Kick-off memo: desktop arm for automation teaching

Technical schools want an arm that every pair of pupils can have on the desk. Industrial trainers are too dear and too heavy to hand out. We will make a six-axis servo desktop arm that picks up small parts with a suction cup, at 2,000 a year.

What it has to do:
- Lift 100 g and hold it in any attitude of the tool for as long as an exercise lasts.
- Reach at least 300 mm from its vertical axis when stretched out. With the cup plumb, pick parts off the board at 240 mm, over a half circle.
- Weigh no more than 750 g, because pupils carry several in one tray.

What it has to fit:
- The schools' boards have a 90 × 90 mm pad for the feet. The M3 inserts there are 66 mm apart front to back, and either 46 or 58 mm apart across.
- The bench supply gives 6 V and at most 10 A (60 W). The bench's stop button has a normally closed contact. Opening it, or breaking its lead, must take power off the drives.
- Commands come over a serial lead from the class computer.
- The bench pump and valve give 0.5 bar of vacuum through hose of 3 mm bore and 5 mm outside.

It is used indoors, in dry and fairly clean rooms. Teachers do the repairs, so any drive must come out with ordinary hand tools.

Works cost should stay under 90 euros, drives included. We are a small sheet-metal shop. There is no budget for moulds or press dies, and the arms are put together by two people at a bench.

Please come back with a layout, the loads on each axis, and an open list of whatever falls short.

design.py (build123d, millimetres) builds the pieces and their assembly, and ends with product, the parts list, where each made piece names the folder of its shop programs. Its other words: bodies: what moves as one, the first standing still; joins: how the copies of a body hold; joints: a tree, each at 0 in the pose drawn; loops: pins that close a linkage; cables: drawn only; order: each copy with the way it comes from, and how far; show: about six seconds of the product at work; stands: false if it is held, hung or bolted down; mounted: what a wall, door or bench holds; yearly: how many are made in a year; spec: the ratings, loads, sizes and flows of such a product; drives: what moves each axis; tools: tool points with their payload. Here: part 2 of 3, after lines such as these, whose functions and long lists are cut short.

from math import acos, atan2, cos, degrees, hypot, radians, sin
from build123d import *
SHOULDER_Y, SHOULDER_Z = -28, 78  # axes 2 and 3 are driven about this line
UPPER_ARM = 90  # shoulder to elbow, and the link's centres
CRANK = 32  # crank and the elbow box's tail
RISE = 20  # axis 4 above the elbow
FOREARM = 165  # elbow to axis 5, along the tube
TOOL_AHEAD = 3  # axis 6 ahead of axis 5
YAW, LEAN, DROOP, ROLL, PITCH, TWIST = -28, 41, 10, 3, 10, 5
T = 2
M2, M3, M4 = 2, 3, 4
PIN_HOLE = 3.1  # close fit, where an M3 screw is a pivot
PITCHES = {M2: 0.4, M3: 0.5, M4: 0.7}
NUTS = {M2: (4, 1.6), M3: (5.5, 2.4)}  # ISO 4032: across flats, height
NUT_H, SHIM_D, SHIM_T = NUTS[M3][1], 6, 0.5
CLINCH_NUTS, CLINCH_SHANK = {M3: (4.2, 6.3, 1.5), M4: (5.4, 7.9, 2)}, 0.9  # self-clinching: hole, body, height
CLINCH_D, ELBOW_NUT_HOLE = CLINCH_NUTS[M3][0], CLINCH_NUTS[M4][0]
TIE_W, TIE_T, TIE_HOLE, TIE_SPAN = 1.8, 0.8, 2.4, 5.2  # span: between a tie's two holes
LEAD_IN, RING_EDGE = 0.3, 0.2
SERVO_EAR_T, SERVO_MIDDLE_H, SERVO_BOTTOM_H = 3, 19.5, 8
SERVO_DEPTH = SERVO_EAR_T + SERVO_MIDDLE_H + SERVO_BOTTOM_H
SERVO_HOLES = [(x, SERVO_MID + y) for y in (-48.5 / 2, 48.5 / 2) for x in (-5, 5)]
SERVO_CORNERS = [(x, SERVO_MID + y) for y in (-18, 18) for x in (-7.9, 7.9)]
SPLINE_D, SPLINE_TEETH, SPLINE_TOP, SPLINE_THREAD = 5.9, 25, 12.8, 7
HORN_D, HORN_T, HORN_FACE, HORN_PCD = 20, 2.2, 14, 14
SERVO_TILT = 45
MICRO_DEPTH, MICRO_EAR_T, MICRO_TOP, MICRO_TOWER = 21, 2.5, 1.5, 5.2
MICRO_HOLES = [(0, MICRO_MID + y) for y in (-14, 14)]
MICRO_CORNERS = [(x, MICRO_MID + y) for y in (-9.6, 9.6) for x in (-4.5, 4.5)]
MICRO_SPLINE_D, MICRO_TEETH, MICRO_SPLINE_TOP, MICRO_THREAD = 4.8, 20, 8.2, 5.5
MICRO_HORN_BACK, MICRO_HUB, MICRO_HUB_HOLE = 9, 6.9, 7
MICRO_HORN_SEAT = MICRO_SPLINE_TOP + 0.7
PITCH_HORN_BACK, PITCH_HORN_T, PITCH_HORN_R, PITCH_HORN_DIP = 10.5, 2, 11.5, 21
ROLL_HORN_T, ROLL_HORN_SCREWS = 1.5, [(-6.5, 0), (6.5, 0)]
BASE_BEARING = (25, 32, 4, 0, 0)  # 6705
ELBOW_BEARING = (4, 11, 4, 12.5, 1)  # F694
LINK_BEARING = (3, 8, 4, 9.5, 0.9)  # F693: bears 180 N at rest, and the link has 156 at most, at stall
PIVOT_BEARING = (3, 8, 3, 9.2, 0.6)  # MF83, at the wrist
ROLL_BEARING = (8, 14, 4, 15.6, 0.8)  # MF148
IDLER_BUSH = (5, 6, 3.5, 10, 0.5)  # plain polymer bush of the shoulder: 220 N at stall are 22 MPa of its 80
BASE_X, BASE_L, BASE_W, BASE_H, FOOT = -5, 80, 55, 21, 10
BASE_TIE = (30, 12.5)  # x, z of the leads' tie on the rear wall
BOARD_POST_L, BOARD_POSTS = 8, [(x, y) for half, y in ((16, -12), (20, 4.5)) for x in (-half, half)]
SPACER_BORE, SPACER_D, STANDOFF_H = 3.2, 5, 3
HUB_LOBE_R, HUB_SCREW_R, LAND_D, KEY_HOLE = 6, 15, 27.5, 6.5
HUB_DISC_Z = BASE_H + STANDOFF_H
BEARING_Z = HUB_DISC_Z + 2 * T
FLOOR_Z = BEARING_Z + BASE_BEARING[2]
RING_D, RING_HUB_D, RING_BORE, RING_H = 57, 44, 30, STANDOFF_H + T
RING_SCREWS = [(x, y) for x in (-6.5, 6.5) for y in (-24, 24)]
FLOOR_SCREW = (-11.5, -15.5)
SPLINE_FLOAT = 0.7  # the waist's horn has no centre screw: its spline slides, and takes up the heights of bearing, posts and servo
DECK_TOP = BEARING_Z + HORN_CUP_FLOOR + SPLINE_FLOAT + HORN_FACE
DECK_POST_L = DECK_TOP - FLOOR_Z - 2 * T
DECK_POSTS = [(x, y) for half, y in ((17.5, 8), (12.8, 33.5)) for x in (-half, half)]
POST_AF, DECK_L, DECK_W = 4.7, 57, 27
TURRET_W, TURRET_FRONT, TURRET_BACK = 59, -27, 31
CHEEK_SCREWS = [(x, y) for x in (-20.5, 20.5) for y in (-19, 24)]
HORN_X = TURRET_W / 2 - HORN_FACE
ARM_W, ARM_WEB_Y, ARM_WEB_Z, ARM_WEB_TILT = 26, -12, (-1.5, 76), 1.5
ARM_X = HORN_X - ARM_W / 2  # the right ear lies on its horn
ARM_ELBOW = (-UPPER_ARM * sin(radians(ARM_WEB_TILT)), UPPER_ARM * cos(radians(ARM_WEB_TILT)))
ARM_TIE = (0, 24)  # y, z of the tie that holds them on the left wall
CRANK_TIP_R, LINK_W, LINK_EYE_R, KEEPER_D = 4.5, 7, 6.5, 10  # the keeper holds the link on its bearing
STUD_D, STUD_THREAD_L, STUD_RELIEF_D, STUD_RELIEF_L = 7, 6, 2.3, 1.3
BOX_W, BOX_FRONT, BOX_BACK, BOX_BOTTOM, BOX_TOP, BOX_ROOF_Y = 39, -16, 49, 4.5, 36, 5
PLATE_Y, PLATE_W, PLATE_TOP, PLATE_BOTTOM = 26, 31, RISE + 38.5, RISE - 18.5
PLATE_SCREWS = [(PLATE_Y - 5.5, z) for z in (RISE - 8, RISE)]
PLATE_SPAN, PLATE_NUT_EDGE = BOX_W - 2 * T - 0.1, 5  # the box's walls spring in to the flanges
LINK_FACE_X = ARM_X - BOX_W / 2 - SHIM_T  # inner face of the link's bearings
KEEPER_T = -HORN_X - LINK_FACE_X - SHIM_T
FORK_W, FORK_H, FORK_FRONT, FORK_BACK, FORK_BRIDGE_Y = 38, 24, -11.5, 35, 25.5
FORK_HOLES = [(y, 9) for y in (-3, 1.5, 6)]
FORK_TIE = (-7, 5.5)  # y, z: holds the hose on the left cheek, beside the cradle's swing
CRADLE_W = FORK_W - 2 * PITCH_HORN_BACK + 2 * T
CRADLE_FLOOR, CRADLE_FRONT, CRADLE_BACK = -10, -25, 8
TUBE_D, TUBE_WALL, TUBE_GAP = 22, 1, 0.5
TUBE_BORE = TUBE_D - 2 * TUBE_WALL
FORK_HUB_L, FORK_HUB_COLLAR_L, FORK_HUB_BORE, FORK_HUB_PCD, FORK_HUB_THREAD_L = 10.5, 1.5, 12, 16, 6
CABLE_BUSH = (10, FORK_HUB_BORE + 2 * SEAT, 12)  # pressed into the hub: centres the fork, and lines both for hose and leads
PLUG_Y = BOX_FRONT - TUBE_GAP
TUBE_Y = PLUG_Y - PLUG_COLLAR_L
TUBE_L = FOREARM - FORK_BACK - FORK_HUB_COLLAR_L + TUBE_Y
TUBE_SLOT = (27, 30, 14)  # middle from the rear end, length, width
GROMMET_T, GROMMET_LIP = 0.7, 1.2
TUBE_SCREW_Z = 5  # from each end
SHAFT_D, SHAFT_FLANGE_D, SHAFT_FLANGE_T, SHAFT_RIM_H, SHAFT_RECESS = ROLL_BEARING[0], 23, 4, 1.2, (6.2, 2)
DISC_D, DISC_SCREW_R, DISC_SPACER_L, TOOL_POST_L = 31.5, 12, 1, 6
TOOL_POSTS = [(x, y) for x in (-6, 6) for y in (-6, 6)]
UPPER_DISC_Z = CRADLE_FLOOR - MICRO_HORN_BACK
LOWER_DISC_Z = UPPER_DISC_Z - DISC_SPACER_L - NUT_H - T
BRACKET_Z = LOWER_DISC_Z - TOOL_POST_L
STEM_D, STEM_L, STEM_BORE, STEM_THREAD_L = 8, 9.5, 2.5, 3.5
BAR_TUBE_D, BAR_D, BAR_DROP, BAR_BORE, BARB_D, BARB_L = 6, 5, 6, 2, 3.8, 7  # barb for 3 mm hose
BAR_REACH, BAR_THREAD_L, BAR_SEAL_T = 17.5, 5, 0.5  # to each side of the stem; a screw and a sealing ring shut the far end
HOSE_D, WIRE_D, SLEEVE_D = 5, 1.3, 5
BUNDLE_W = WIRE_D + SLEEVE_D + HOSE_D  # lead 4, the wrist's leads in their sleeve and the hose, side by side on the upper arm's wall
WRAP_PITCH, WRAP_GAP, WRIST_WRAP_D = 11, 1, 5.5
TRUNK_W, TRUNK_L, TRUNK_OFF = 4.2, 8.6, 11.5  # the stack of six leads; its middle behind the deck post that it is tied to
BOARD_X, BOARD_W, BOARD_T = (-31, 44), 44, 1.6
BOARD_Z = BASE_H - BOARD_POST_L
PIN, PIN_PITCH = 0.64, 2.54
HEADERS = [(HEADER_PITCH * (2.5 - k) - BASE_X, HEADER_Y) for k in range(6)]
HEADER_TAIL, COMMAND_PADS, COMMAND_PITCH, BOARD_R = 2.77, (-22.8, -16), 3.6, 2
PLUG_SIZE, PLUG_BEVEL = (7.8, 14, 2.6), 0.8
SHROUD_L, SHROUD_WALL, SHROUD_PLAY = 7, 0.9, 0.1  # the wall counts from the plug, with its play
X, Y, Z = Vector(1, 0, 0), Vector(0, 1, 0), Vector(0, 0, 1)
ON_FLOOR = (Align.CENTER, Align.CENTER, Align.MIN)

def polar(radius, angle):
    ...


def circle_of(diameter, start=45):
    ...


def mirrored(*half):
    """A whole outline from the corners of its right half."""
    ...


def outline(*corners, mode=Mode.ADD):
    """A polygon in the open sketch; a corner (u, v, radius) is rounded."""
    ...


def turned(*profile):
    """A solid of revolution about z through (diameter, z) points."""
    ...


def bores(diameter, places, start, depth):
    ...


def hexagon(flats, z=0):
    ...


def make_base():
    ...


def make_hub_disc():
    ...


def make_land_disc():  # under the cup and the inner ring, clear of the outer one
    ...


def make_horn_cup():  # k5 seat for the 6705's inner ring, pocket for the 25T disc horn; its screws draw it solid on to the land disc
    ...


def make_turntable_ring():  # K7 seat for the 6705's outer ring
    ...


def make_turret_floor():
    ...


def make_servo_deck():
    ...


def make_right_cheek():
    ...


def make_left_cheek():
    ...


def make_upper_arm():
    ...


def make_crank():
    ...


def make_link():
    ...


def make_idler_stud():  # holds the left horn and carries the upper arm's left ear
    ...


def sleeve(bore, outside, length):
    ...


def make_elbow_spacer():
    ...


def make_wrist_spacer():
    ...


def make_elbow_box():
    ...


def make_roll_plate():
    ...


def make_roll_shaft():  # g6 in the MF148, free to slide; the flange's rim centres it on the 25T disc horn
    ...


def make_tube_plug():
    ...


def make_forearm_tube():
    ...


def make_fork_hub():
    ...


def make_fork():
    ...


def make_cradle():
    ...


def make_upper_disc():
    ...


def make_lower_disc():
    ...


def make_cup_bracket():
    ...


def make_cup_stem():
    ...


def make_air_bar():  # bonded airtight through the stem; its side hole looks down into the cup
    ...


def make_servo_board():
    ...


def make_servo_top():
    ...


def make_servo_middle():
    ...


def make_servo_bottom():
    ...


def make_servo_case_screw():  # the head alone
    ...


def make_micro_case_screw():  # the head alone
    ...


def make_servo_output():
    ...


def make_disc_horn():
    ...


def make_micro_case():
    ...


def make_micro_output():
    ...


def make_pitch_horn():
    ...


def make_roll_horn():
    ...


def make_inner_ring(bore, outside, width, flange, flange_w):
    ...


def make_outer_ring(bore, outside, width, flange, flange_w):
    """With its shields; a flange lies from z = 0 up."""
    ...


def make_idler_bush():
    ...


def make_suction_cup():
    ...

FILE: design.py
def make_servo_header():
    """Three pins at 2.54, bent to lie along +y in a shroud that takes the plug one way up only."""
    height, mouth = PLUG_SIZE[2] + 2 * SHROUD_WALL, PIN_PITCH / 2 + SHROUD_L
    half, top = PLUG_SIZE[0] / 2 + SHROUD_PLAY, height - SHROUD_WALL + SHROUD_PLAY
    with BuildPart() as header:
        with Locations((0, -PIN_PITCH / 2)):
            Box(PLUG_SIZE[0] + 2 * SHROUD_WALL, PIN_PITCH + SHROUD_L, height, align=(Align.CENTER, Align.MIN, Align.MIN))
        with BuildSketch(Plane.XZ.offset(-mouth)):
            outline(*mirrored((half, height - top), (half, top - PLUG_BEVEL), (half - PLUG_BEVEL, top)))
        extrude(amount=SHROUD_L, mode=Mode.SUBTRACT)
        chamfer(header.faces().sort_by(Axis.Y)[-1].inner_wires()[0].edges(), LEAD_IN)
        with Locations((0, 0, height / 2)), GridLocations(PIN_PITCH, 0, 3, 1):
            Box(PIN, SHROUD_L, PIN, align=(Align.CENTER, Align.MIN, Align.CENTER))
            Box(PIN, HEADER_TAIL, PIN, align=(Align.CENTER, Align.MAX, Align.CENTER))
        with Locations((0, -HEADER_TAIL)), GridLocations(PIN_PITCH, 0, 3, 1):
            Box(PIN, PIN, (height + PIN) / 2, align=ON_FLOOR)
    return header.part


def make_servo_plug():
    """Three sockets at 2.54, keyed by two bevelled edges."""
    with BuildPart() as plug:
        Box(*PLUG_SIZE, align=(Align.CENTER, Align.MIN, Align.MIN))
        chamfer(plug.edges().filter_by(Axis.Y).group_by(Axis.Z)[-1], PLUG_BEVEL)
        with Locations((0, 0, PLUG_SIZE[2] / 2)), GridLocations(PIN_PITCH, 0, 3, 1):
            Box(PIN - 0.02, 7, PIN - 0.02, align=(Align.CENTER, Align.MIN, Align.CENTER), mode=Mode.SUBTRACT)
            Box(1.5, 1, 1.5, align=(Align.CENTER, Align.MIN, Align.CENTER), mode=Mode.SUBTRACT)
    return plug.part


def make_hose_coupler():
    with BuildPart() as coupler:
        half = [(3, 10), (BARB_D, 6), (3.2, 6), (3.2, 1.5), (7, 1.5)]
        turned((BAR_BORE, 10), *half, *[(d, -z) for d, z in reversed(half)], (BAR_BORE, -10))
    return coupler.part


def make_slot_grommet():  # grommet strip round the tube's slot
    middle, length, width = TUBE_SLOT
    with BuildPart() as grommet:
        for inner, outer, grow in ((TUBE_BORE - 2 * GROMMET_T, TUBE_D + 2 * GROMMET_T, 0), (TUBE_BORE - 2 * GROMMET_T, TUBE_BORE, GROMMET_LIP),
                                   (TUBE_D, TUBE_D + 2 * GROMMET_T, GROMMET_LIP)):
            with BuildSketch(Plane.XZ, mode=Mode.PRIVATE) as rim:
                with Locations((0, middle)):
                    SlotOverall(length + 2 * grow, width + 2 * grow, rotation=90)
                    SlotOverall(length - 2 * GROMMET_T, width - 2 * GROMMET_T, rotation=90, mode=Mode.SUBTRACT)
            add(extrude(rim.sketch, amount=TUBE_D, mode=Mode.PRIVATE) & sleeve(inner, outer, TUBE_L))
    return grommet.part


def cable_tie(head, *inside):
    """A tie drawn up round the outline inside, and cut off at its head."""
    with BuildPart() as tie:
        with BuildSketch() as band:
            outline(*inside)
            offset(amount=TIE_T)
            outline(*inside, mode=Mode.SUBTRACT)
        extrude(band.sketch, amount=TIE_W / 2, both=True)
        with Locations(head):
            Box(3, 3, 3)
    return tie.part


def make_base_tie():  # through the rear wall
    half, near, far = (TIE_SPAN - TIE_T) / 2, BASE_W / 2 - T, BASE_W / 2 + TRUNK_L
    return cable_tie((far + 1.6, 0), (near, -half), (far, -half, 0.5), (far, half, 0.5), (near, half))


def wall_tie(reach):
    """Through two holes in a wall that lies from x = -T to 0, round what stands out from it by reach."""
    half, r = (TIE_SPAN - TIE_T) / 2, HOSE_D / 2
    return [(-T, -half), (0.5, -half), (1.5, -r, 1), (reach, -r, 2), (reach, r, 2), (1.5, r, 1), (0.5, half), (-T, half)]


def make_fork_tie():  # round the hose
    return cable_tie((-T - 1.6, 0), *wall_tie(HOSE_D))


def make_arm_tie():  # round the hose and leads 4 to 6
    return cable_tie((BUNDLE_W + 1.6, 0), *wall_tie(BUNDLE_W))


def make_turret_tie():  # round a deck post, the leads and the hose
    corner, half, far = POST_AF / 2 / cos(radians(30)), (TRUNK_W + HOSE_D) / 2, TRUNK_OFF + TRUNK_L / 2
    return cable_tie((0, far + 1.6), (0, -corner), *mirrored(polar(corner, -30), polar(corner, 30), (half, TRUNK_OFF - TRUNK_L / 2, 1), (half, far, 0.5)))


def make_wrist_tie():  # through the right cheek of the fork
    foot, half, top = FORK_HOLES[1][1] + TIE_T / 2, WRIST_WRAP_D / 2, FORK_H / 2 + WRIST_WRAP_D
    return cable_tie((half + 1.6, top - half), *mirrored((T / 2, foot), (half, top - half - 1, 1), (half, top, 2.4)))


# ================================================================ bought: fasteners
def screw_shank(d, length):
    turned((0, 0), (d, 0), (d, 0.12 * d - length), (0.77 * d, -length), (0, -length))


def make_cap_screw(d, length):  # ISO 4762
    head, key = {M2: (3.8, 1.5), M3: (5.5, 2.5), M4: (7, 3)}[d]
    with BuildPart() as screw:
        turned((0, 0), (head, 0), (head, 0.9 * d), (0.9 * head, d), (0, d))
        extrude(hexagon(key, d), amount=-0.55 * d, mode=Mode.SUBTRACT)
        screw_shank(d, length)
    return screw.part


def make_button_screw(length):  # ISO 7380 M3
    with BuildPart() as screw:
        turned((0, 0), (5.7, 0), (5.7, 0.25), (4.4, 1.35, 2), (2.6, 1.65), (0, 1.65))
        extrude(hexagon(2, 1.65), amount=-1, mode=Mode.SUBTRACT)
        screw_shank(M3, length)
    return screw.part


def make_hex_bolt(length):  # ISO 4017 M3
    with BuildPart() as bolt:
        turned((0, 0), (5.5, 0), (6.6, 0.25), (6.6, 1.75), (5.5, 2), (0, 2))
        extrude(hexagon(5.5), amount=2, mode=Mode.INTERSECT)
        screw_shank(M3, length)
    return bolt.part


def make_pan_screw(length):  # ISO 7045 M2
    with BuildPart() as screw:
        turned((0, 0), (4, 0), (4, 1.6, 0.9), (0, 1.6))
        with Locations(Pos(0, 0, 1.6), Pos(0, 0, 1.6) * Rot(0, 0, 90)):
            Box(2.1, 0.5, 1.8, mode=Mode.SUBTRACT)
        screw_shank(M2, length)
    return screw.part


def make_nut(d):  # ISO 4032
    flats, height = NUTS[d]
    with BuildPart() as nut:
        turned((d, 0), (flats, 0), (1.2 * flats, 0.08 * flats), (1.2 * flats, height - 0.08 * flats), (flats, height), (d, height))
        extrude(hexagon(flats), amount=height, mode=Mode.INTERSECT)
    return nut.part


def make_clinch_nut(d):
    hole, body, height = CLINCH_NUTS[d]
    with BuildPart() as nut:
        turned((d, -CLINCH_SHANK), (hole, -CLINCH_SHANK), (hole, 0), (body, 0), (body, height), (d, height))
    return nut.part


def make_post(length, stud):
    """Hexagon brass standoff, M3 stud below z = 0 and M3 thread above."""
    with BuildPart() as post:
        extrude(hexagon(POST_AF), amount=length)
        screw_shank(M3, stud)
        bores(M3, [(0, 0)], 1, length)
    return post.part


def frame(origin, z_dir, y_dir):
    return Plane(origin, x_dir=Vector(y_dir).cross(Vector(z_dir)), z_dir=z_dir).location


def along(place, origin, way):
    """A place whose z points along way: for screws, the way their heads look."""
    return place * Plane(origin, z_dir=way).location


def pattern(place, points, z, way=Z):
    return [along(place, (*p, z), way) for p in points]


GROUND = Location()
TURRET = Rot(0, 0, YAW)
SHOULDER = TURRET * Pos(0, SHOULDER_Y, SHOULDER_Z)
ARM = SHOULDER * Pos(ARM_X, 0, 0) * Rot(-LEAN - ARM_WEB_TILT, 0, 0)
CRANK_ARM = SHOULDER * Rot(DROOP, 0, 0)
LINK = CRANK_ARM * Pos(0, CRANK, 0) * Rot(-LEAN - DROOP, 0, 0)
BOX = ARM * Pos(0, *ARM_ELBOW) * Rot(LEAN + ARM_WEB_TILT + DROOP, 0, 0)
FOREARM_AXIS = BOX * Pos(0, 0, RISE) * Rot(0, ROLL, 0)
FORK = FOREARM_AXIS * Pos(0, -FOREARM, 0)
CRADLE = FORK * Rot(-PITCH, 0, 0)
TOOL = CRADLE * Pos(0, -TOOL_AHEAD, 0) * Rot(0, 0, TWIST)
BOARD = Pos(0, 0, BOARD_Z) * Rot(0, 180, 0)

DOWN_BACK = (0, *polar(1, -SERVO_TILT))
SERVOS = [TURRET * frame((0, 0, DECK_TOP), -Z, Y),
          SHOULDER * frame((TURRET_W / 2, 0, 0), -X, DOWN_BACK),
          SHOULDER * frame((-TURRET_W / 2, 0, 0), X, DOWN_BACK),
          BOX * frame((0, PLATE_Y + T, RISE), -Y, Z)]
OUTPUTS = [frame((0, 0, DECK_TOP), -Z, Y),
           ARM * frame((TURRET_W / 2 - ARM_X, 0, 0), -X, Y),
           CRANK_ARM * frame((-TURRET_W / 2, 0, 0), X, Z),
           FOREARM_AXIS * frame((0, PLATE_Y + T, 0), -Y, Z)]
HORNS = [OUTPUTS[0] * Pos(0, 0, SPLINE_FLOAT), *OUTPUTS[1:]]
MICROS = [FORK * frame((FORK_W / 2, 0, 0), -X, Y), CRADLE * frame((0, -TOOL_AHEAD, CRADLE_FLOOR), -Z, -Y)]
MICRO_HORNS = [CRADLE * frame((FORK_W / 2, 0, 0), -X, Z) * Rot(0, 0, -PITCH_HORN_DIP), TOOL * frame((0, 0, CRADLE_FLOOR), -Z, -Y)]
TUBE = FOREARM_AXIS * frame((0, TUBE_Y, 0), -Y, Z)
STEM = TOOL * Pos(0, 0, BRACKET_Z - T)
AIR_BAR = STEM * frame((0, 0, -BAR_DROP), -X, Z)
LINK_OUT_X = LINK_FACE_X - LINK_BEARING[2]  # a link screw's tip passes servo 1 by 1.4 and the upper arm by 1
ELBOW_OUT_X = BOX_W / 2 + ELBOW_BEARING[4]
WRIST_OUT_X = -FORK_W / 2 - PIVOT_BEARING[4]
LINK_PIVOTS = [along(LINK, (LINK_OUT_X, 0, z), X) for z in (0, UPPER_ARM)]
WRIST_PIVOT = along(FORK, (WRIST_OUT_X, 0, 0), X)
ELBOW_PIVOTS = [along(BOX, (side * ELBOW_OUT_X, 0, 0), -side * X) for side in (-1, 1)]
ROLL_PIVOT = along(BOX, (0, BOX_FRONT - ROLL_BEARING[4], RISE), Y)
TURRET_TIE = TURRET * Pos(*DECK_POSTS[2], FLOOR_Z + T + DECK_POST_L / 2)
ARM_TIE_PLACE = ARM * Pos(T - ARM_W / 2, *ARM_TIE)
FORK_TIE_PLACE = FORK * frame((T - FORK_W / 2, *FORK_TIE), -Y, Z)
SOCKETS = [BOARD * Pos(x, y, BOARD_T) for x, y in HEADERS]
SERVO_PLUGS = [socket * Pos(0, PIN_PITCH / 2, SHROUD_WALL) for socket in SOCKETS]
COMMAND_PLUG = Pos(47, -7, 0) * Rot(0, 0, -11) * Rot(-10, 0, 0) * Rot(0, 38, 0) * Pos(-PLUG_SIZE[0] / 2, -PLUG_SIZE[1], 0)
COUPLER = Pos(-28, 66, 3.5) * Rot(0, 90, 0)  # lies loose behind the base
FRONT_BACK = [(0, -DISC_SCREW_R), (0, DISC_SCREW_R)]
LEFT_RIGHT = [(-DISC_SCREW_R, 0), (DISC_SCREW_R, 0)]

if __name__ == "__main__":
    servo_top, servo_middle, servo_bottom = make_servo_top(), make_servo_middle(), make_servo_bottom()
    servo_output, servo_case_screw, disc_horn = make_servo_output(), make_servo_case_screw(), make_disc_horn()
    micro_case, micro_output, micro_case_screw = make_micro_case(), make_micro_output(), make_micro_case_screw()
    link_inner, link_outer = make_inner_ring(*LINK_BEARING), make_outer_ring(*LINK_BEARING)
    elbow_inner, elbow_outer = make_inner_ring(*ELBOW_BEARING), make_outer_ring(*ELBOW_BEARING)
    cap = {size: make_cap_screw(*size) for size in [(M2, 5), (M3, 5), (M3, 6), (M3, 10), (M3, 12), (M4, 6), (M4, 12)]}
    button = {length: make_button_screw(length) for length in (4, 6, 10, 12)}
    pan = {length: make_pan_screw(length) for length in (4, 6)}
    nut, small_nut, disc_spacer = make_nut(M3), make_nut(M2), sleeve(SPACER_BORE, SPACER_D, DISC_SPACER_L)
    clinch_nut, elbow_nut, bolt = make_clinch_nut(M3), make_clinch_nut(M4), make_hex_bolt(8)
    standoff, board_post, shim = sleeve(M3, CLINCH_D, STANDOFF_H + T), sleeve(M3, CLINCH_D, BOARD_POST_L), sleeve(PIN_HOLE, SHIM_D, SHIM_T)
    deck_post, tool_post, elbow_spacer = make_post(DECK_POST_L, 6), make_post(TOOL_POST_L, 5), make_elbow_spacer()
    header, plug = make_servo_header(), make_servo_plug()

    assembly = Compound(children=[
        GROUND * make_base(),  # Base-1
        *[p * board_post for p in pattern(GROUND, BOARD_POSTS, BASE_H, -Z)],  # Board standoff
        BOARD * make_servo_board(),  # Servo board-1
        *[p * button[6] for p in pattern(BOARD, BOARD_POSTS, BOARD_T)],  # Board screw
        *[p * header for p in SOCKETS],  # Servo header
        *[p * plug for p in SERVO_PLUGS],  # Servo plug
        COMMAND_PLUG * plug,  # Command plug-1
        COUPLER * make_hose_coupler(),  # Hose coupler-1
        frame((BASE_TIE[0], 0, BASE_TIE[1]), X, Z) * make_base_tie(),  # Base tie-1
        *[p * standoff for p in pattern(GROUND, circle_of(2 * HUB_SCREW_R, 0), HUB_DISC_Z + T, -Z)],  # Hub standoff
        *[p * cap[M3, 6] for p in pattern(GROUND, circle_of(2 * HUB_SCREW_R, 0), BASE_H - T, -Z)],  # Hub screw
        Pos(0, 0, HUB_DISC_Z) * make_hub_disc(),  # Hub disc-1
        Pos(0, 0, HUB_DISC_Z + T) * make_land_disc(),  # Land disc-1
        Pos(0, 0, BEARING_Z) * make_horn_cup(),  # Horn cup-1
        *[p * button[10] for p in pattern(GROUND, circle_of(HORN_PCD), HUB_DISC_Z, -Z)],  # Cup screw
        Pos(0, 0, BEARING_Z) * make_inner_ring(*BASE_BEARING),  # Base bearing inner-1
        Pos(0, 0, BEARING_Z) * make_outer_ring(*BASE_BEARING),  # Base bearing outer-1

        TURRET * Pos(0, 0, FLOOR_Z - RING_H) * make_turntable_ring(),  # Turntable ring-1
        *[p * standoff for p in pattern(TURRET, RING_SCREWS, FLOOR_Z + T, -Z)],  # Ring standoff
        *[p * cap[M3, 6] for p in pattern(TURRET, RING_SCREWS, FLOOR_Z - RING_H, -Z)],  # Ring screw
        TURRET * Pos(0, 0, FLOOR_Z) * make_turret_floor(),  # Turret floor-1
        TURRET * Pos(*FLOOR_SCREW, FLOOR_Z + T) * make_hex_bolt(6),  # Floor screw-1
        *[p * Rot(0, 0, 30) * deck_post for p in pattern(TURRET, DECK_POSTS, FLOOR_Z + T)],  # Deck post
        *[p * nut for p in pattern(TURRET, DECK_POSTS[2:], FLOOR_Z, -Z)],  # Post nut
        TURRET_TIE * make_turret_tie(),  # Turret tie-1
        TURRET * Pos(0, 0, DECK_TOP - T) * make_servo_deck(),  # Servo deck-1
        *[p * cap[M3, 6] for p in pattern(TURRET, DECK_POSTS, DECK_TOP)],  # Deck screw
        TURRET * make_right_cheek(),  # Right cheek-1
        TURRET * make_left_cheek(),  # Left cheek-1
        *[p * bolt for p in pattern(TURRET, CHEEK_SCREWS, FLOOR_Z, -Z)],  # Cheek screw
        *[p * nut for p in pattern(TURRET, CHEEK_SCREWS, FLOOR_Z + 2 * T)],  # Cheek nut

        *[p * servo_top for p in SERVOS],  # Servo top
        *[p * servo_middle for p in SERVOS],  # Servo middle
        *[p * servo_bottom for p in SERVOS],  # Servo bottom
        *[s * Pos(*p, 1.8 - SERVO_DEPTH) * servo_case_screw for s in SERVOS for p in SERVO_CORNERS],  # Servo case screw
        *[p * servo_output for p in OUTPUTS],  # Servo output
        *[p * cap[M4, 6] for s in SERVOS for p in pattern(s, SERVO_HOLES, -SERVO_EAR_T, -Z)],  # Servo screw
        *[p * disc_horn for p in HORNS],  # Disc horn
        *[HORNS[k] * Pos(0, 0, HORN_FACE) * button[6] for k in (1, 3)],  # Horn centre screw

        ARM * make_upper_arm(),  # Upper arm-1
        along(ARM, (-ARM_W / 2 - IDLER_BUSH[4], 0, 0), X) * make_idler_bush(),  # Idler bush-1
        ARM_TIE_PLACE * make_arm_tie(),  # Arm tie-1
        *[p * cap[M3, 5] for p in pattern(HORNS[1], circle_of(HORN_PCD), HORN_FACE + T)],  # Horn screw
        *[p * button[4] for p in pattern(HORNS[2], circle_of(HORN_PCD), HORN_FACE + T)],  # Crank screw
        HORNS[2] * Pos(0, 0, HORN_FACE) * make_idler_stud(),  # Idler stud-1
        HORNS[2] * Pos(0, 0, HORN_FACE) * make_crank(),  # Crank-1
        LINK * frame((LINK_OUT_X + LINK_BEARING[4], 0, 0), X, -Y) * make_link(),  # Link-1
        *[p * link_inner for p in LINK_PIVOTS],  # Link bearing inner
        *[p * link_outer for p in LINK_PIVOTS],  # Link bearing outer
        *[p * Rot(180, 0, 0) * button[10] for p in LINK_PIVOTS],  # Link screw
        *[along(LINK, (LINK_FACE_X, 0, z), X) * shim for z in (0, UPPER_ARM)],  # Link shim
        along(LINK, (LINK_FACE_X + SHIM_T, 0, 0), X) * sleeve(SPACER_BORE, KEEPER_D, KEEPER_T),  # Link keeper-1
        along(LINK, (T - HORN_X, 0, 0), X) * clinch_nut,  # Crank nut-1
        along(BOX, (T - BOX_W / 2, CRANK, 0), X) * clinch_nut,  # Tail nut-1

        BOX * make_elbow_box(),  # Elbow box-1
        *[p * elbow_inner for p in ELBOW_PIVOTS],  # Elbow bearing inner
        *[p * elbow_outer for p in ELBOW_PIVOTS],  # Elbow bearing outer
        *[p * Pos(0, 0, ELBOW_BEARING[2]) * elbow_spacer for p in ELBOW_PIVOTS],  # Elbow spacer
        *[p * Rot(180, 0, 0) * cap[M4, 12] for p in ELBOW_PIVOTS],  # Elbow screw
        *[along(BOX, (side * (ARM_W / 2 - T), 0, 0), -side * X) * elbow_nut for side in (-1, 1)],  # Elbow nut
        BOX * make_roll_plate(),  # Roll plate-1
        *[along(BOX, (side * BOX_W / 2, *p), side * X) * cap[M3, 6] for side in (-1, 1) for p in PLATE_SCREWS],  # Plate screw
        *[along(BOX, (side * (PLATE_SPAN / 2 - T), *p), -side * X) * clinch_nut for side in (-1, 1) for p in PLATE_SCREWS],  # Plate nut
        ROLL_PIVOT * make_inner_ring(*ROLL_BEARING),  # Roll bearing inner-1
        ROLL_PIVOT * make_outer_ring(*ROLL_BEARING),  # Roll bearing outer-1

        HORNS[3] * Pos(0, 0, HORN_FACE) * make_roll_shaft(),  # Roll shaft-1
        *[p * cap[M3, 6] for p in pattern(HORNS[3], circle_of(HORN_PCD), HORN_FACE + SHAFT_FLANGE_T)],  # Shaft screw
        FOREARM_AXIS * frame((0, PLUG_Y, 0), -Y, Z) * make_tube_plug(),  # Tube plug-1
        TUBE * make_forearm_tube(),  # Forearm tube-1
        TUBE * make_slot_grommet(),  # Slot grommet-1
        along(TUBE, (0, -TUBE_D / 2, TUBE_SCREW_Z), -Y) * button[12],  # Plug screw-1
        FORK * frame((0, FORK_BACK, 0), Y, Z) * make_fork_hub(),  # Fork hub-1
        along(FORK, (0, FORK_BACK - T, 0), Y) * sleeve(*CABLE_BUSH),  # Cable bush-1
        along(TUBE, (0, -TUBE_D / 2, TUBE_L - TUBE_SCREW_Z), -Y) * button[4],  # Tube screw-1
        FORK * make_fork(),  # Fork-1
        FORK * frame(((FORK_W - T) / 2, FORK_HOLES[1][0], 0), -Y, Z) * make_wrist_tie(),  # Wrist tie-1
        FORK_TIE_PLACE * make_fork_tie(),  # Fork tie-1
        *[along(FORK, (x, FORK_BACK - T, z), -Y) * pan[6] for x, z in circle_of(FORK_HUB_PCD)],  # Fork screw

        MICROS[0] * micro_case,  # Pitch servo case-1
        MICROS[1] * micro_case,  # Micro servo case-1
        *[MICROS[0] * Pos(*p, 0.8 - MICRO_DEPTH) * micro_case_screw for p in MICRO_CORNERS],  # Pitch case screw
        *[MICROS[1] * Pos(*p, 0.8 - MICRO_DEPTH) * micro_case_screw for p in MICRO_CORNERS],  # Micro case screw
        MICRO_HORNS[0] * micro_output,  # Pitch servo output-1
        MICRO_HORNS[1] * micro_output,  # Micro servo output-1
        *[p * pan[6] for s in MICROS for p in pattern(s, MICRO_HOLES, -MICRO_EAR_T, -Z)],  # Micro screw
        *[p * small_nut for s in MICROS for p in pattern(s, MICRO_HOLES, T)],  # Micro nut
        *[p * Pos(0, 0, MICRO_HORN_SEAT) * cap[M2, 5] for p in MICRO_HORNS],  # Micro centre screw
        CRADLE * make_cradle(),  # Cradle-1
        MICRO_HORNS[0] * make_pitch_horn(),  # Pitch horn-1
        along(MICRO_HORNS[0], (PITCH_HORN_R, 0, PITCH_HORN_BACK - T), -Z) * pan[4],  # Micro horn screw-1
        WRIST_PIVOT * make_inner_ring(*PIVOT_BEARING),  # Pivot bearing inner-1
        WRIST_PIVOT * make_outer_ring(*PIVOT_BEARING),  # Pivot bearing outer-1
        WRIST_PIVOT * Pos(0, 0, PIVOT_BEARING[2]) * make_wrist_spacer(),  # Wrist spacer-1
        WRIST_PIVOT * Rot(180, 0, 0) * cap[M3, 12],  # Wrist screw-1
        along(CRADLE, (T - CRADLE_W / 2, 0, 0), X) * clinch_nut,  # Wrist nut-1

        MICRO_HORNS[1] * make_roll_horn(),  # Roll horn-1
        *[p * pan[4] for p in pattern(MICRO_HORNS[1], ROLL_HORN_SCREWS, MICRO_HORN_BACK + ROLL_HORN_T)],  # Micro horn screw
        TOOL * Pos(0, 0, UPPER_DISC_Z) * make_upper_disc(),  # Upper disc-1
        TOOL * Pos(0, 0, LOWER_DISC_Z) * make_lower_disc(),  # Lower disc-1
        *[p * cap[M3, 10] for p in pattern(TOOL, FRONT_BACK, LOWER_DISC_Z, -Z) + pattern(TOOL, LEFT_RIGHT, LOWER_DISC_Z + T)],  # Disc screw
        *[p * nut for z in (LOWER_DISC_Z + T, UPPER_DISC_Z + T) for p in pattern(TOOL, FRONT_BACK, z)],  # Disc nut
        *[p * nut for z in (LOWER_DISC_Z - NUT_H, BRACKET_Z) for p in pattern(TOOL, LEFT_RIGHT, z)],  # Disc nut
        *[p * disc_spacer for p in pattern(TOOL, FRONT_BACK, UPPER_DISC_Z - DISC_SPACER_L)],  # Disc spacer
        *[p * tool_post for p in pattern(TOOL, TOOL_POSTS, LOWER_DISC_Z, -Z)],  # Tool post
        TOOL * Pos(0, 0, BRACKET_Z) * make_cup_bracket(),  # Cup bracket-1
        *[p * cap[M3, 6] for p in pattern(TOOL, TOOL_POSTS, BRACKET_Z - T, -Z)],  # Bracket screw
        STEM * Rot(0, 0, 90) * make_cup_stem(),  # Cup stem-1
        TOOL * Pos(0, 0, BRACKET_Z) * cap[M3, 5],  # Stem screw-1
        AIR_BAR * make_air_bar(),  # Air bar-1
        along(AIR_BAR, (0, 0, -BAR_REACH), -Z) * sleeve(M3, SPACER_D, BAR_SEAL_T),  # Bar seal-1
        along(AIR_BAR, (0, 0, -BAR_REACH - BAR_SEAL_T), -Z) * button[4],  # Bar screw-1
        STEM * Pos(0, 0, -STEM_L) * make_suction_cup(),  # Suction cup-1
    ])


# ================================================================ the product
def copies(name, *numbers):
    return [f"{name}-{n}" for n in numbers]


def four(name, batch=1):
    return copies(name, *range(4 * batch - 3, 4 * batch + 1))


def servo_case(n):
    return [f"Servo top-{n}", f"Servo middle-{n}", f"Servo bottom-{n}", *four("Servo case screw", n)]


def micro_servo_case(n):
    return [f"{MICRO_KINDS[n - 1]} servo case-1", *four(f"{MICRO_KINDS[n - 1]} case screw")]

def point(place, x=0, y=0, z=0):
    return list((place * Pos(x, y, z)).position)


def way(place, direction):
    return list((place * Pos(Vector(direction).normalized())).position - place.position)


def thread(d, start, end, male=False, at=(0, 0)):
    return {"male": male, "d": d, "pitch": PITCHES[d], "from": [*at, start], "to": [*at, end]}


def made(name, material="aluminium 5052-H32", finish="aluminium", **more):
    return {name: {"folder": name.lower().replace(" ", "_"), "material": material, "finish": finish, **more}}


def bought(what, finish, *names, **more):
    return {name: {"bought": what, "finish": finish, **more} for name in names}


SIX = range(1, 7)
BAR, BRASS, BLACK, BRIGHT = "aluminium 6061-T6", "brass C360", "blackened steel", "zinc steel"
SERVO = "digital hobby servo 25 kg cm, 180 degrees, 4.8 to 7.2 V, metal gears, 25T spline"
MICRO = "micro hobby servo MG90S 2.2 kg cm, 180 degrees, 4.8 to 6 V, metal gears"
PITCH_SERVO = "micro hobby servo, MG90S case size and 20T spline, 3.1 kg cm or more and at most 1.2 A at 6 V, 180 degrees, metal gears"
MICRO_KINDS = ["Pitch", "Micro"]  # the servos of axes 5 and 6
SHEET_PIECES = ["Base", "Hub disc", "Land disc", "Turret floor", "Servo deck", "Right cheek", "Left cheek", "Upper arm", "Crank", "Link",
                "Elbow box", "Roll plate", "Fork", "Cradle", "Upper disc", "Lower disc", "Cup bracket"]

PIECES = {
    **{name: entry for piece in SHEET_PIECES for name, entry in made(piece).items()},
    **made("Turntable ring", BAR), **made("Horn cup", BAR), **made("Roll shaft", BAR), **made("Tube plug", BAR), **made("Fork hub", BAR),
    **made("Forearm tube", "aluminium 6063-T6"),
    **made("Idler stud", "free-cutting steel 11SMnPb30", BLACK, threads=[thread(M3, -STUD_THREAD_L, -STUD_RELIEF_L, True)]),
    **made("Elbow spacer", BRASS, "nickel"), **made("Wrist spacer", BRASS, "nickel"),
    **made("Cup stem", BAR), **made("Air bar", BAR),
    **made("Servo board", "FR4", "black plastic"),
    **bought(SERVO, "#26272a plastic", "Servo top", material="PA6-GF30", grams=18),
    **bought(SERVO, "#d8281e paint", "Servo middle", material=BAR, grams=35.6),
    **bought(SERVO, "#26272a plastic", "Servo bottom", material="PA6-GF30", grams=5),
    **bought(SERVO, BRIGHT, "Servo case screw", material="steel", grams=0.1),
    **bought(SERVO, "brass", "Servo output", material="brass", grams=3, threads=[thread(M3, SPLINE_TOP, SPLINE_TOP - SPLINE_THREAD)]),
    **bought(PITCH_SERVO, "#4b4226 plastic", "Pitch servo case", material="PC", grams=15),
    **bought(PITCH_SERVO, BRIGHT, "Pitch case screw", material="steel", grams=0.02),
    **bought(PITCH_SERVO, "brass", "Pitch servo output", material="brass", grams=1, threads=[thread(M2, MICRO_SPLINE_TOP, MICRO_SPLINE_TOP - MICRO_THREAD)]),
    **bought(MICRO, "#4b4226 plastic", "Micro servo case", material="PC", grams=10),
    **bought(MICRO, BRIGHT, "Micro case screw", material="steel", grams=0.02),
    **bought(MICRO, "brass", "Micro servo output", material="brass", grams=1, threads=[thread(M2, MICRO_SPLINE_TOP, MICRO_SPLINE_TOP - MICRO_THREAD)]),
    **bought("aluminium disc horn 25T, 20 mm", "aluminium", "Disc horn", material=BAR, grams=2,
             threads=[thread(M3, HORN_FACE, HORN_FACE - HORN_T, at=p) for p in circle_of(HORN_PCD)]),
    **bought("aluminium single-arm micro servo horn 20T, M2", "black paint", "Pitch horn", material=BAR, grams=0.5,
             threads=[thread(M2, PITCH_HORN_BACK, PITCH_HORN_BACK + PITCH_HORN_T, at=(PITCH_HORN_R, 0))]),
    **bought("double-arm micro servo horn 20T", "black plastic", "Roll horn", material="PA6", grams=0.2),
    **bought("ball bearing 6705-ZZ 25x32x4", "steel", "Base bearing inner", "Base bearing outer", material="bearing steel 100Cr6", grams=3.5),
    **bought("flanged ball bearing F694-ZZ 4x11x4", "steel", "Elbow bearing inner", "Elbow bearing outer", material="bearing steel 100Cr6", grams=0.9),
    **bought("flanged ball bearing F693-ZZ 3x8x4", "steel", "Link bearing inner", "Link bearing outer", material="bearing steel 100Cr6", grams=0.5),
    **bought("flanged polymer plain bush 5x6x3.5, 80 MPa", "dark grey plastic", "Idler bush", material="PA6-GF30", grams=0.1),
    **bought("polymer sleeve bush 10x12x12", "black plastic", "Cable bush", material="PA6", grams=0.5),
    **bought("flanged ball bearing MF83-ZZ 3x8x3", "steel", "Pivot bearing inner", "Pivot bearing outer", material="bearing steel 100Cr6", grams=0.4),
    **bought("flanged ball bearing MF148-ZZ 8x14x4", "steel", "Roll bearing inner", "Roll bearing outer", material="bearing steel 100Cr6", grams=1.1),
    **bought("bellows suction cup 20 mm", "#dde4f4 plastic", "Suction cup", material="silicone", grams=2),
    **bought("shrouded, keyed right-angle pin header 1x3, 2.54 mm, 3 A", "black plastic", "Servo header", material="PA6", grams=0.4),
    **bought("keyed servo plug 3-pin, 2.54 mm, 3 A", "black plastic", "Servo plug", "Command plug", material="PA6", grams=0.4),
    **bought("straight barbed coupler for 3 mm hose", "white plastic", "Hose coupler", material="PP", grams=0.2),
    **bought("brass hexagon standoff M3x9+6", "brass", "Deck post", material="brass", grams=1.2, threads=[thread(M3, 0, -6, True), thread(M3, DECK_POST_L, 1)]),
    **bought("brass hexagon standoff M3x6+5", "brass", "Tool post", material="brass", grams=0.9, threads=[thread(M3, 0, -5, True), thread(M3, TOOL_POST_L, 1)]),
    **bought("aluminium spacer washer 3.2x10x1.5", "aluminium", "Link keeper", material=BAR, grams=0.3),
    **bought("steel spacer washer 3.2x5x1", BLACK, "Disc spacer", material="steel", grams=0.1),
    **bought("shim washer DIN 988 3x6x0.5", "steel", "Link shim", material="steel", grams=0.08),
    **bought("polyamide sealing ring for M3, 3x5x0.5", "white plastic", "Bar seal", material="PA6", grams=0.01),
    **bought("rubber grommet strip for 1 mm sheet", "black rubber", "Slot grommet", material="rubber EPDM", grams=0.3),
    **bought("cable tie 1.8x71", "black plastic", "Base tie", "Turret tie", "Arm tie", "Wrist tie", material="PA6", grams=0.1),
    **bought("cable tie 1.8x71, natural", "#dde4f4 plastic", "Fork tie", material="PA6", grams=0.1),
    **bought("STANDOFF M3x8", BRIGHT, "Board standoff"),
    **bought("STANDOFF M3x5", BRIGHT, "Ring standoff"),
    **bought("STANDOFF M3x5", "brass", "Hub standoff"),
    **bought("CLINCH M3", BRIGHT, "Plate nut", "Crank nut", "Tail nut", "Wrist nut"),
    **bought("CLINCH M4", BRIGHT, "Elbow nut"),
    **bought("ISO4762 M2x5", BLACK, "Micro centre screw"),
    **bought("ISO4762 M3x5", BLACK, "Horn screw"),
    **bought("ISO4762 M3x5", BRIGHT, "Stem screw"),
    **bought("ISO4762 M3x6", BLACK, "Hub screw", "Ring screw", "Deck screw", "Plate screw", "Shaft screw", "Bracket screw"),
    **bought("ISO4762 M3x10", BLACK, "Disc screw"),
    **bought("ISO4762 M3x12", BLACK, "Wrist screw"),
    **bought("ISO4762 M4x6", BLACK, "Servo screw"),
    **bought("ISO4762 M4x12", BLACK, "Elbow screw"),
    **bought("ISO7380 M3x4", BRIGHT, "Bar screw"),
    **bought("ISO7380 M3x4", BLACK, "Tube screw", "Crank screw"),
    **bought("ISO7380 M3x6", BLACK, "Board screw", "Horn centre screw"),
    **bought("ISO7380 M3x10", BLACK, "Cup screw", "Link screw"),
    **bought("ISO7380 M3x12", BLACK, "Plug screw"),
    **bought("ISO4017 M3x6", BRIGHT, "Floor screw"),
    **bought("ISO4017 M3x8", BLACK, "Cheek screw"),
    **bought("ISO7045 M2x4", BLACK, "Micro horn screw"),
    **bought("ISO7045 M2x6", BRIGHT, "Micro screw", "Fork screw"),
    **bought("ISO4032 M2", BRIGHT, "Micro nut"),
    **bought("ISO4032 M3", BRIGHT, "Post nut", "Cheek nut", "Disc nut"),
}

BODIES = {
    "base": ["Base-1"],
    "turret": ["Base bearing outer-1", "Turntable ring-1", *four("Ring standoff"), *four("Ring screw"), "Turret floor-1", "Floor screw-1", *four("Deck post"),
               *copies("Post nut", 1, 2), "Turret tie-1", "Servo deck-1", *four("Deck screw"), "Right cheek-1", "Left cheek-1",
               *four("Cheek screw"), *four("Cheek nut"), *[c for n in (1, 2, 3) for c in servo_case(n) + four("Servo screw", n)]],
    "upper arm": ["Upper arm-1", "Servo output-2", "Disc horn-2", "Horn centre screw-1", *four("Horn screw"), "Idler bush-1", "Arm tie-1",
                  *[c for name in ("bearing inner", "spacer", "screw", "nut") for c in copies(f"Elbow {name}", 1, 2)]],
    "crank": ["Crank-1", "Servo output-3", "Disc horn-3", *four("Crank screw"), "Idler stud-1", "Link bearing inner-1",
              "Link screw-1", "Link shim-1", "Link keeper-1", "Crank nut-1"],
    "link": ["Link-1", *copies("Link bearing outer", 1, 2)],
    "elbow box": ["Elbow box-1", *copies("Elbow bearing outer", 1, 2), "Roll plate-1", *four("Plate screw"), *four("Plate nut"), *servo_case(4),
                  *four("Servo screw", 4), "Roll bearing outer-1", "Link bearing inner-2", "Link screw-2", "Link shim-2", "Tail nut-1"],
    "forearm": ["Forearm tube-1", "Servo output-4", "Disc horn-4", "Horn centre screw-2", "Roll shaft-1", *four("Shaft screw"), "Roll bearing inner-1",
                "Tube plug-1", "Plug screw-1", "Fork hub-1", "Slot grommet-1", "Tube screw-1", "Fork-1", *four("Fork screw"), "Wrist tie-1",
                "Fork tie-1", "Cable bush-1", *micro_servo_case(1), *copies("Micro screw", 1, 2), *copies("Micro nut", 1, 2), "Pivot bearing outer-1"],
    "cradle": ["Cradle-1", "Pitch servo output-1", "Micro centre screw-1", "Pitch horn-1", "Micro horn screw-1", "Wrist spacer-1", "Wrist screw-1",
               "Wrist nut-1", "Pivot bearing inner-1", *micro_servo_case(2), *copies("Micro screw", 3, 4), *copies("Micro nut", 3, 4)],
    "tool": ["Upper disc-1", "Micro servo output-1", "Micro centre screw-2", "Roll horn-1", *copies("Micro horn screw", 2, 3), "Lower disc-1",
             *four("Disc screw"), *four("Disc nut"), *four("Disc nut", 2), *copies("Disc spacer", 1, 2), *four("Tool post"), "Cup bracket-1",
             *four("Bracket screw"), "Cup stem-1", "Stem screw-1", "Air bar-1", "Bar seal-1", "Bar screw-1", "Suction cup-1"],
}

JOINS = [
    # Standoffs and nuts are clinched: the sheet flows into their grooves
    *[[part, sheet, "press"] for name, sheet in (("Board standoff", "Base-1"), ("Hub standoff", "Hub disc-1"), ("Ring standoff", "Turret floor-1"),
                                                 ("Plate nut", "Roll plate-1")) for part in four(name)],
    *[[nut, "Upper arm-1", "press"] for nut in copies("Elbow nut", 1, 2)],
    ["Crank nut-1", "Crank-1", "press"], ["Tail nut-1", "Elbow box-1", "press"], ["Wrist nut-1", "Cradle-1", "press"],
    *[[header, "Servo board-1", "solder"] for header in copies("Servo header", *SIX)],
    *[[f"Servo plug-{n}", f"Servo header-{n}", "press"] for n in SIX],  # sprung contacts that pull off by hand
    ["Base bearing inner-1", "Horn cup-1", "press"], ["Base bearing outer-1", "Turntable ring-1", "press"],
    ["Idler bush-1", "Upper arm-1", "press"], ["Cable bush-1", "Fork hub-1", "press"], ["Pivot bearing outer-1", "Fork-1", "glue"],
    *[[ring, "Link-1", "glue"] for ring in copies("Link bearing outer", 1, 2)],
    *[[ring, "Elbow box-1", "glue"] for ring in [*copies("Elbow bearing outer", 1, 2), "Roll bearing outer-1"]],
    ["Tube plug-1", "Forearm tube-1", "glue"], ["Fork hub-1", "Forearm tube-1", "glue"], ["Air bar-1", "Cup stem-1", "glue"],
    ["Slot grommet-1", "Forearm tube-1", "snap"], ["Suction cup-1", "Cup stem-1", "snap"],
    ["Base tie-1", "Base-1", "tie"], ["Turret tie-1", "Deck post-3", "tie"], ["Arm tie-1", "Upper arm-1", "tie"],
    ["Wrist tie-1", "Fork-1", "tie"], ["Fork tie-1", "Fork-1", "tie"],
]


def hinge(name, on, moves, place, axis, *limits):
    return {"name": name, "type": "hinge", "on": on, "moves": moves, "at": point(place), "axis": way(place, axis), **({"range": limits} if limits else {})}


# Ranges count from the pose as drawn, and are the controller's. It also keeps the link at 30 to 150 degrees to its crank,
# so shoulder and elbow can't both be at the far end of their ranges
TRAVEL, CRANK_ANGLE = 90, 90 - LEAN - DROOP
TOOL_MIDDLE = 360 / MICRO_TEETH - TWIST  # the tool's horn is set one tooth forward, so that the barb never points straight back
JOINTS = [
    hinge("waist", "base", "turret", Pos(0, 0, BEARING_Z), Z, -TRAVEL - YAW, TRAVEL - YAW),
    hinge("shoulder", "turret", "upper arm", SHOULDER, X, 30 - CRANK_ANGLE, 150 - CRANK_ANGLE) | {"after": {"elbow": 0}},
    hinge("elbow", "turret", "crank", SHOULDER * Pos(-HORN_X, 0, 0), X, -60 - DROOP, 60 - DROOP) | {"after": {"shoulder": LEAN}},
    hinge("elbow pivot", "upper arm", "elbow box", BOX, X),
    hinge("crank pin", "crank", "link", LINK_PIVOTS[0], Z),
    hinge("forearm roll", "elbow box", "forearm", FOREARM_AXIS * Pos(0, BOX_FRONT, 0), Y, -TRAVEL - ROLL, TRAVEL - ROLL),
    hinge("wrist pitch", "forearm", "cradle", FORK, X, PITCH - 135, PITCH + 15),
    hinge("tool roll", "cradle", "tool", MICROS[1], -Z, TOOL_MIDDLE - TRAVEL, TOOL_MIDDLE + TRAVEL),
]

# Peak is the stall torque at 6 V; a third of it may be held. Speeds are without load.
DRIVES = [
    *[{"joint": joint, "by": [f"Servo top-{n}", f"Servo output-{n}"], "rated": 0.85, "peak": 2.5, "speed": 330}
      for n, joint in enumerate(["waist", "shoulder", "elbow", "forearm roll"], 1)],
    {"joint": "wrist pitch", "by": ["Pitch servo case-1", "Pitch servo output-1"], "rated": 0.1, "peak": 0.3, "speed": 450},
    {"joint": "tool roll", "by": ["Micro servo case-1", "Micro servo output-1"], "rated": 0.07, "peak": 0.21, "speed": 500},
]


# ---------------------------------------------------------------- order of assembly
def put(names, place=None, *moves):
    """One step; the moves lead from the pieces' place outward, in the frame of place."""
    step = {"put": [names] if isinstance(names, str) else names}
    path = [[c * move.length for c in way(place, move)] for move in moves]
    if len(path) == 1:
        return {**step, "from": way(place, moves[0]), "travel": moves[0].length}
    return {**step, "path": path} if path else step


def group(name, steps, place=None, *moves):
    return [{"group": name, "steps": steps}, put(f"@{name}", place, *moves)]


def bearing(name, n=1):
    return [f"{name} bearing inner-{n}", f"{name} bearing outer-{n}"]


def fit_servo(n):
    place = SERVOS[n - 1]
    return [put([*servo_case(n), f"Servo output-{n}"], place, -70 * Z), put(four("Servo screw", n), place, -8 * Z, 40 * X)]


def fit_micro_servo(n, *nut_moves):
    place, pair = MICROS[n - 1], (2 * n - 1, 2 * n)
    return [put([*micro_servo_case(n), f"{MICRO_KINDS[n - 1]} servo output-1"], place, -50 * Z), put(copies("Micro screw", *pair), place, -50 * Z),
            put(copies("Micro nut", *pair), place, *nut_moves)]


def fit_pivot(name, screw, rings, spacer, place):
    """Bearing and spacer ride on their screw, and go in from outside through the bearing's seat."""
    return group(name, [put(screw), put(rings, place, 20 * Z), put(spacer, place, 20 * Z)], place, -30 * Z)


TURNTABLE_STEPS = [
    put("Turntable ring-1"), put(bearing("Base"), GROUND, 20 * Z), put("Horn cup-1", GROUND, 20 * Z), put("Disc horn-1", GROUND, 20 * Z),
    put("Land disc-1", GROUND, -20 * Z), *group("hub", [put("Hub disc-1"), put(four("Hub standoff"), GROUND, 20 * Z)], GROUND, -20 * Z),
    put(four("Cup screw"), GROUND, -20 * Z),
    *group("floor", [put("Turret floor-1"), put(four("Ring standoff"), GROUND, 20 * Z), put(four("Cheek screw"), GROUND, -20 * Z),
                     put(copies("Deck post", 3, 4), GROUND, 20 * Z), put(copies("Post nut", 1, 2), GROUND, -20 * Z)], GROUND, 20 * Z),
    put(four("Ring screw"), GROUND, -20 * Z), put("Floor screw-1", GROUND, 20 * Z),
]
CRANK_STEPS = [put("Crank-1"), put("Crank nut-1", TURRET, 20 * X), put("Disc horn-3", TURRET, -20 * X), put(four("Crank screw"), TURRET, 20 * X)]
LINK_STEPS = [
    put("Link-1"), put(bearing("Link", 1) + bearing("Link", 2), TURRET, -20 * X), put(copies("Link screw", 1, 2), TURRET, -20 * X),
    put(copies("Link shim", 1, 2), TURRET, 20 * X), put("Link keeper-1", TURRET, 20 * X),
]
SHOULDER_STEPS = [
    put("Upper arm-1"), put("Elbow nut-1", ARM, 5 * X, 20 * Z), put("Elbow nut-2", ARM, -5 * X, 20 * Z), put("Idler bush-1", ARM, -20 * X),
    put("Disc horn-2", ARM, 20 * X), put(four("Horn screw"), ARM, -8 * X, -30 * Z),
    *group("right side", [put("Right cheek-1"), *fit_servo(2)], ARM, 30 * X),
    put("Horn centre screw-1", ARM, -10 * X, -30 * Z),
    *group("left side", [put("Left cheek-1"), *fit_servo(3), *group("crank", CRANK_STEPS, TURRET, 30 * X), put("Idler stud-1", TURRET, 30 * X)], ARM, -30 * X),
]
ROLL_DRIVE_STEPS = [
    put("Roll plate-1"), put(copies("Plate nut", 1, 2), BOX, 5 * X, -20 * Y), put(copies("Plate nut", 3, 4), BOX, -5 * X, -20 * Y),
    *fit_servo(4), put("Disc horn-4", BOX, -20 * Y), put("Horn centre screw-2", BOX, -20 * Y),
    put("Roll shaft-1", BOX, -20 * Y), put(four("Shaft screw"), BOX, -50 * Y),
]
# Plug and hub are bonded against the tube's faced ends; a pin in the cross hole clocks the plug, and its screw the hub, while the epoxy sets.
TUBE_STEPS = [
    put("Forearm tube-1"), put("Tube plug-1", FORK, 20 * Y), *group("fork hub", [put("Fork hub-1"), put("Cable bush-1", FORK, -20 * Y)], FORK, -20 * Y),
    put("Tube screw-1", FORK, -20 * Z), put("Slot grommet-1", FORK, -20 * Z), put("Fork-1", FORK, -20 * Y), put(four("Fork screw"), FORK, -60 * Y),
]
FOREARM_STEPS = [
    put("Elbow box-1"), put("Tail nut-1", BOX, 10 * X, -20 * Z), put(bearing("Roll"), BOX, -20 * Y),
    *group("roll drive", ROLL_DRIVE_STEPS, BOX, 90 * Y),
    put(copies("Plate screw", 1, 2), BOX, -20 * X), put(copies("Plate screw", 3, 4), BOX, 20 * X),
    *group("tube", TUBE_STEPS, BOX, -20 * Y), put("Plug screw-1", FORK, -30 * Z),
]
CRADLE_STEPS = [put("Cradle-1"), put("Wrist nut-1", CRADLE, 5 * X, 20 * Z), put("Pitch horn-1", CRADLE, -8 * X, 20 * Z), put("Micro horn screw-1", CRADLE, 20 * X)]
# Disc nuts 7 and 8 wait on their screws, and are run down on to the bracket once it is fitted
DISC_STEPS = [
    put("Lower disc-1"), put(copies("Disc screw", 3, 4), TOOL, 20 * Z), put(copies("Disc nut", 5, 6), TOOL, -20 * Z),
    put(copies("Disc nut", 7, 8), TOOL, -20 * Z), put(copies("Disc screw", 1, 2), TOOL, -20 * Z), put(copies("Disc nut", 1, 2), TOOL, 20 * Z),
    put(copies("Disc spacer", 1, 2), TOOL, 20 * Z), put(four("Tool post"), TOOL, -20 * Z),
    *group("upper disc", [put("Upper disc-1"), put("Roll horn-1", TOOL, -20 * Z), put(copies("Micro horn screw", 2, 3), TOOL, -20 * Z)], TOOL, 20 * Z),
    put(copies("Disc nut", 3, 4), TOOL, 20 * Z),
]
# A 2 mm pin through the nipple clocks the air bar and keeps its side hole free while the epoxy sets.
BRACKET_STEPS = [
    put("Cup bracket-1"),
    *group("stem", [put("Cup stem-1"), put("Air bar-1", TOOL, -40 * X), put("Bar seal-1", TOOL, 20 * X), put("Bar screw-1", TOOL, 20 * X)], TOOL, -20 * Z),
    put("Stem screw-1", TOOL, 20 * Z),
]
BOARD_STEPS = [put("Servo board-1"), put(copies("Servo header", *SIX), BOARD, 20 * Z)]

# Every servo is set to 1500 microseconds, and its joint to mid-range, before the horn goes on; the steps keep the pose as drawn
# The shafts line up what carries them: the screws of deck, cheeks, roll plate and standard servos are run up loose, and tightened once
# the spline is in its horn, the stud in its bush and the roll shaft in its bearing. The rings of elbow and wrist bond where their screws draw them.
# Screws take low-strength threadlocker, those on the micro servos' polycarbonate a dab of varnish.
# M2 is tightened to 0.1 N m, M3 to 0.4, the idler stud to 0.6, the elbow's M4 to 1.
# The servos' M4 have only the sheet's 2 mm of thread and take 0.4 N m too:
# their 500 N are a quarter of what strips it, and hold four times the stall torque. The tool posts, also in 2 mm of sheet, take 0.3.
ORDER = [
    put("Base-1"), put(four("Board standoff"), GROUND, 20 * Z),
    *group("turntable", TURNTABLE_STEPS, GROUND, 30 * Z), put(four("Hub screw"), GROUND, -40 * Z),
    put(copies("Deck post", 1, 2), GROUND, 20 * Z), *group("waist drive", [put("Servo deck-1"), *fit_servo(1)], GROUND, 30 * Z),
    put(four("Deck screw"), GROUND, 50 * Z),
    *group("board", BOARD_STEPS, GROUND, -30 * Z), put(four("Board screw"), GROUND, -30 * Z),
    *group("shoulder", SHOULDER_STEPS, GROUND, 70 * Z),
    put(copies("Cheek nut", 1, 3), TURRET, 5 * Z, -30 * Y), put(copies("Cheek nut", 2, 4), TURRET, 5 * Z, 30 * Y),
    *group("forearm", FOREARM_STEPS, BOX, 40 * Z),
    *[step for n, place in enumerate(ELBOW_PIVOTS, 1)
      for step in fit_pivot(f"elbow pivot {n}", f"Elbow screw-{n}", bearing("Elbow", n), f"Elbow spacer-{n}", place)],
    *group("link", LINK_STEPS, TURRET, -6 * X, 50 * Y + 30 * Z),
    *fit_micro_servo(1, 4 * Z, 30 * X), *group("cradle", CRADLE_STEPS, FORK, -3 * X, -50 * Y),
    put("Micro centre screw-1", CRADLE, -10 * X, 30 * Z),
    *fit_pivot("wrist pivot", "Wrist screw-1", bearing("Pivot"), "Wrist spacer-1", WRIST_PIVOT), *fit_micro_servo(2, 20 * Z),
    *group("discs", DISC_STEPS, TOOL, -20 * Z), put("Micro centre screw-2", TOOL, -30 * Z),
    *group("bracket", BRACKET_STEPS, TOOL, -20 * Z), put(four("Bracket screw"), TOOL, -30 * Z), put("Suction cup-1", TOOL, -20 * Z),
    put(copies("Servo plug", *SIX), GROUND, 20 * Y), put("Command plug-1", GROUND, 20 * Z), put("Hose coupler-1", GROUND, 20 * Z),
    *[{**put(f"{place} tie-1"), "in_place": "tied"} for place in ("Fork", "Wrist", "Arm", "Turret", "Base")],
]


# ---------------------------------------------------------------- leads, wraps and hose
def via(body, place, *points, across=X, pitch=WIRE_D):
    """Points of a way on one body; across is how a flat lead lies there, pitch how far its wires are parted."""
    return [(body, Vector(point(place, *p)), Vector(way(place, across)) * pitch) for p in points]


def headings(route):
    ends = [route[0], *route, route[-1]]
    return [((b[1] - here[1]).normalized() + (here[1] - a[1]).normalized() if a is not here is not b else b[1] - a[1]).normalized()
            for a, here, b in zip(ends, route, ends[2:])]


def lane(route, layer):
    """The same way, so many leads further up the stack."""
    return [(body, at + across.cross(heading).normalized() * (layer * (WIRE_D + 0.1)), across)
            for (body, at, across), heading in zip(route, headings(route))]


def cable(diameter, finish, route, offset=0):
    return {"d": diameter, "finish": finish,
            "through": [[body, list(at + across * offset), list(heading)] for (body, at, across), heading in zip(route, headings(route))]}


def lead(route):
    """Three wires side by side; to a servo they are ground, 6 V and signal."""
    return [cable(WIRE_D, f"{colour} plastic", route, k) for k, colour in enumerate(("#5a2f1c", "#d8281e", "#ff8c1e"), -1)]


def wrap(diameter, route):
    """Spiral wrap, turn by turn; the wires show between the turns."""
    course, (body, _, across) = Spline(*[at for _, at, _ in route]), route[0]
    turns, gap = round(course.length / WRAP_PITCH), WRAP_GAP / course.length
    spans = [(k / turns + gap * bool(k), (k + 1) / turns) for k in range(turns)]
    return [cable(diameter, "black plastic", [(body, course @ t, across) for t in (start, (start + end) / 2, end)]) for start, end in spans]


def from_servo(body, place, outlet):
    return via(body, place, (0, *outlet), (0, outlet[0] - 2, outlet[1]))


def to_board(n):
    """Down the trunk, along the rear wall and round a loop, which lets the plug be drawn, into plug n."""
    plug, x = SERVO_PLUGS[n - 1], SERVO_PLUGS[n - 1].position.X
    return [*lane([*TRUNK, *via("base", GROUND, *[(x + dx, *ON_REAR_WALL) for dx in (2, -2)], across=-Z)], n - 3.5),
            *via("base", plug, (10, PLUG_SIZE[1] + 7, -3), across=Z), *via("base", plug, (5, PLUG_SIZE[1] + 13, -1.5), across=X + Z),
            *via("base", plug, *[(0, PLUG_SIZE[1] + y, PLUG_SIZE[2] / 2) for y in (7, 0)])]


def over_elbow(x):
    """From inside the tube, through its slot and the web's notch, round a loop behind the upper arm to the tie."""
    tied = T - ARM_W / 2 + WIRE_D + SLEEVE_D + x
    return [*via("forearm", FOREARM_AXIS, (x, -78, 1), (x, -63.5, -3), (x, -46.5, -8.5)),
            *via("upper arm", ARM, (x, -23.5, 68.5), (x, -9.5, 73.5), (x, 5, 76.5), (x - 1, 19, 72), (x - 2, 25, 59), (x - 3, 18.5, 46),
                 (x - 4, 6, 37.5), *[(tied, ARM_TIE[0], ARM_TIE[1] + z) for z in (1, -3)])]


# The slack of each axis lies next to it, between two ties:
# axis 1, the loop on the bench behind the base; axis 2, the leads' arch over the turret and the hose's bow in front of it;
# axes 3 and 4, the loop behind the upper arm: 156 mm from inside the tube to the tie, of which the open, rolled elbow takes 150
ON_REAR_WALL = ((BASE_W + TRUNK_L) / 2, BASE_TIE[1])
TRUNK = [*via("turret", TURRET, (2, -3, 82), (-2, 17, 86), (-7, 37, 92), (-10, 56, 84), (-11, 58, 66), (-10.3, 47, 52)),
         *via("turret", TURRET_TIE, (HOSE_D / 2, TRUNK_OFF, 4), (HOSE_D / 2, TRUNK_OFF, -4), (HOSE_D / 2, TRUNK_OFF + 3, -13)),
         *via("base", GROUND, (14, 63, 15), across=X - Z),
         *via("base", GROUND, (5, 82, 4), (11, 99, 2.5), (27, 95, 2.5), (33, 72, 2.5), (39, 51, 3), (40, 38, 9),
              *[(BASE_TIE[0] + x, *ON_REAR_WALL) for x in (3, -3)], across=-Z)]
UNDER_ARM = via("turret", TURRET, (7, -36, 72), (6, -24, 75), (3, -13, 80))
RIGHT_WRAP = via("turret", TURRET, (52, -44, 90.5), (38, -49, 89.5), (27, -51.5, 86.5), (16, -51, 81.5), (4.5, -47, 76), across=Z)
LEFT_WRAP = via("turret", TURRET, (-48, -45, 93), (-35, -50, 93), (-25, -52.5, 91), (-11, -52, 85), (2.5, -48, 78), across=Z)
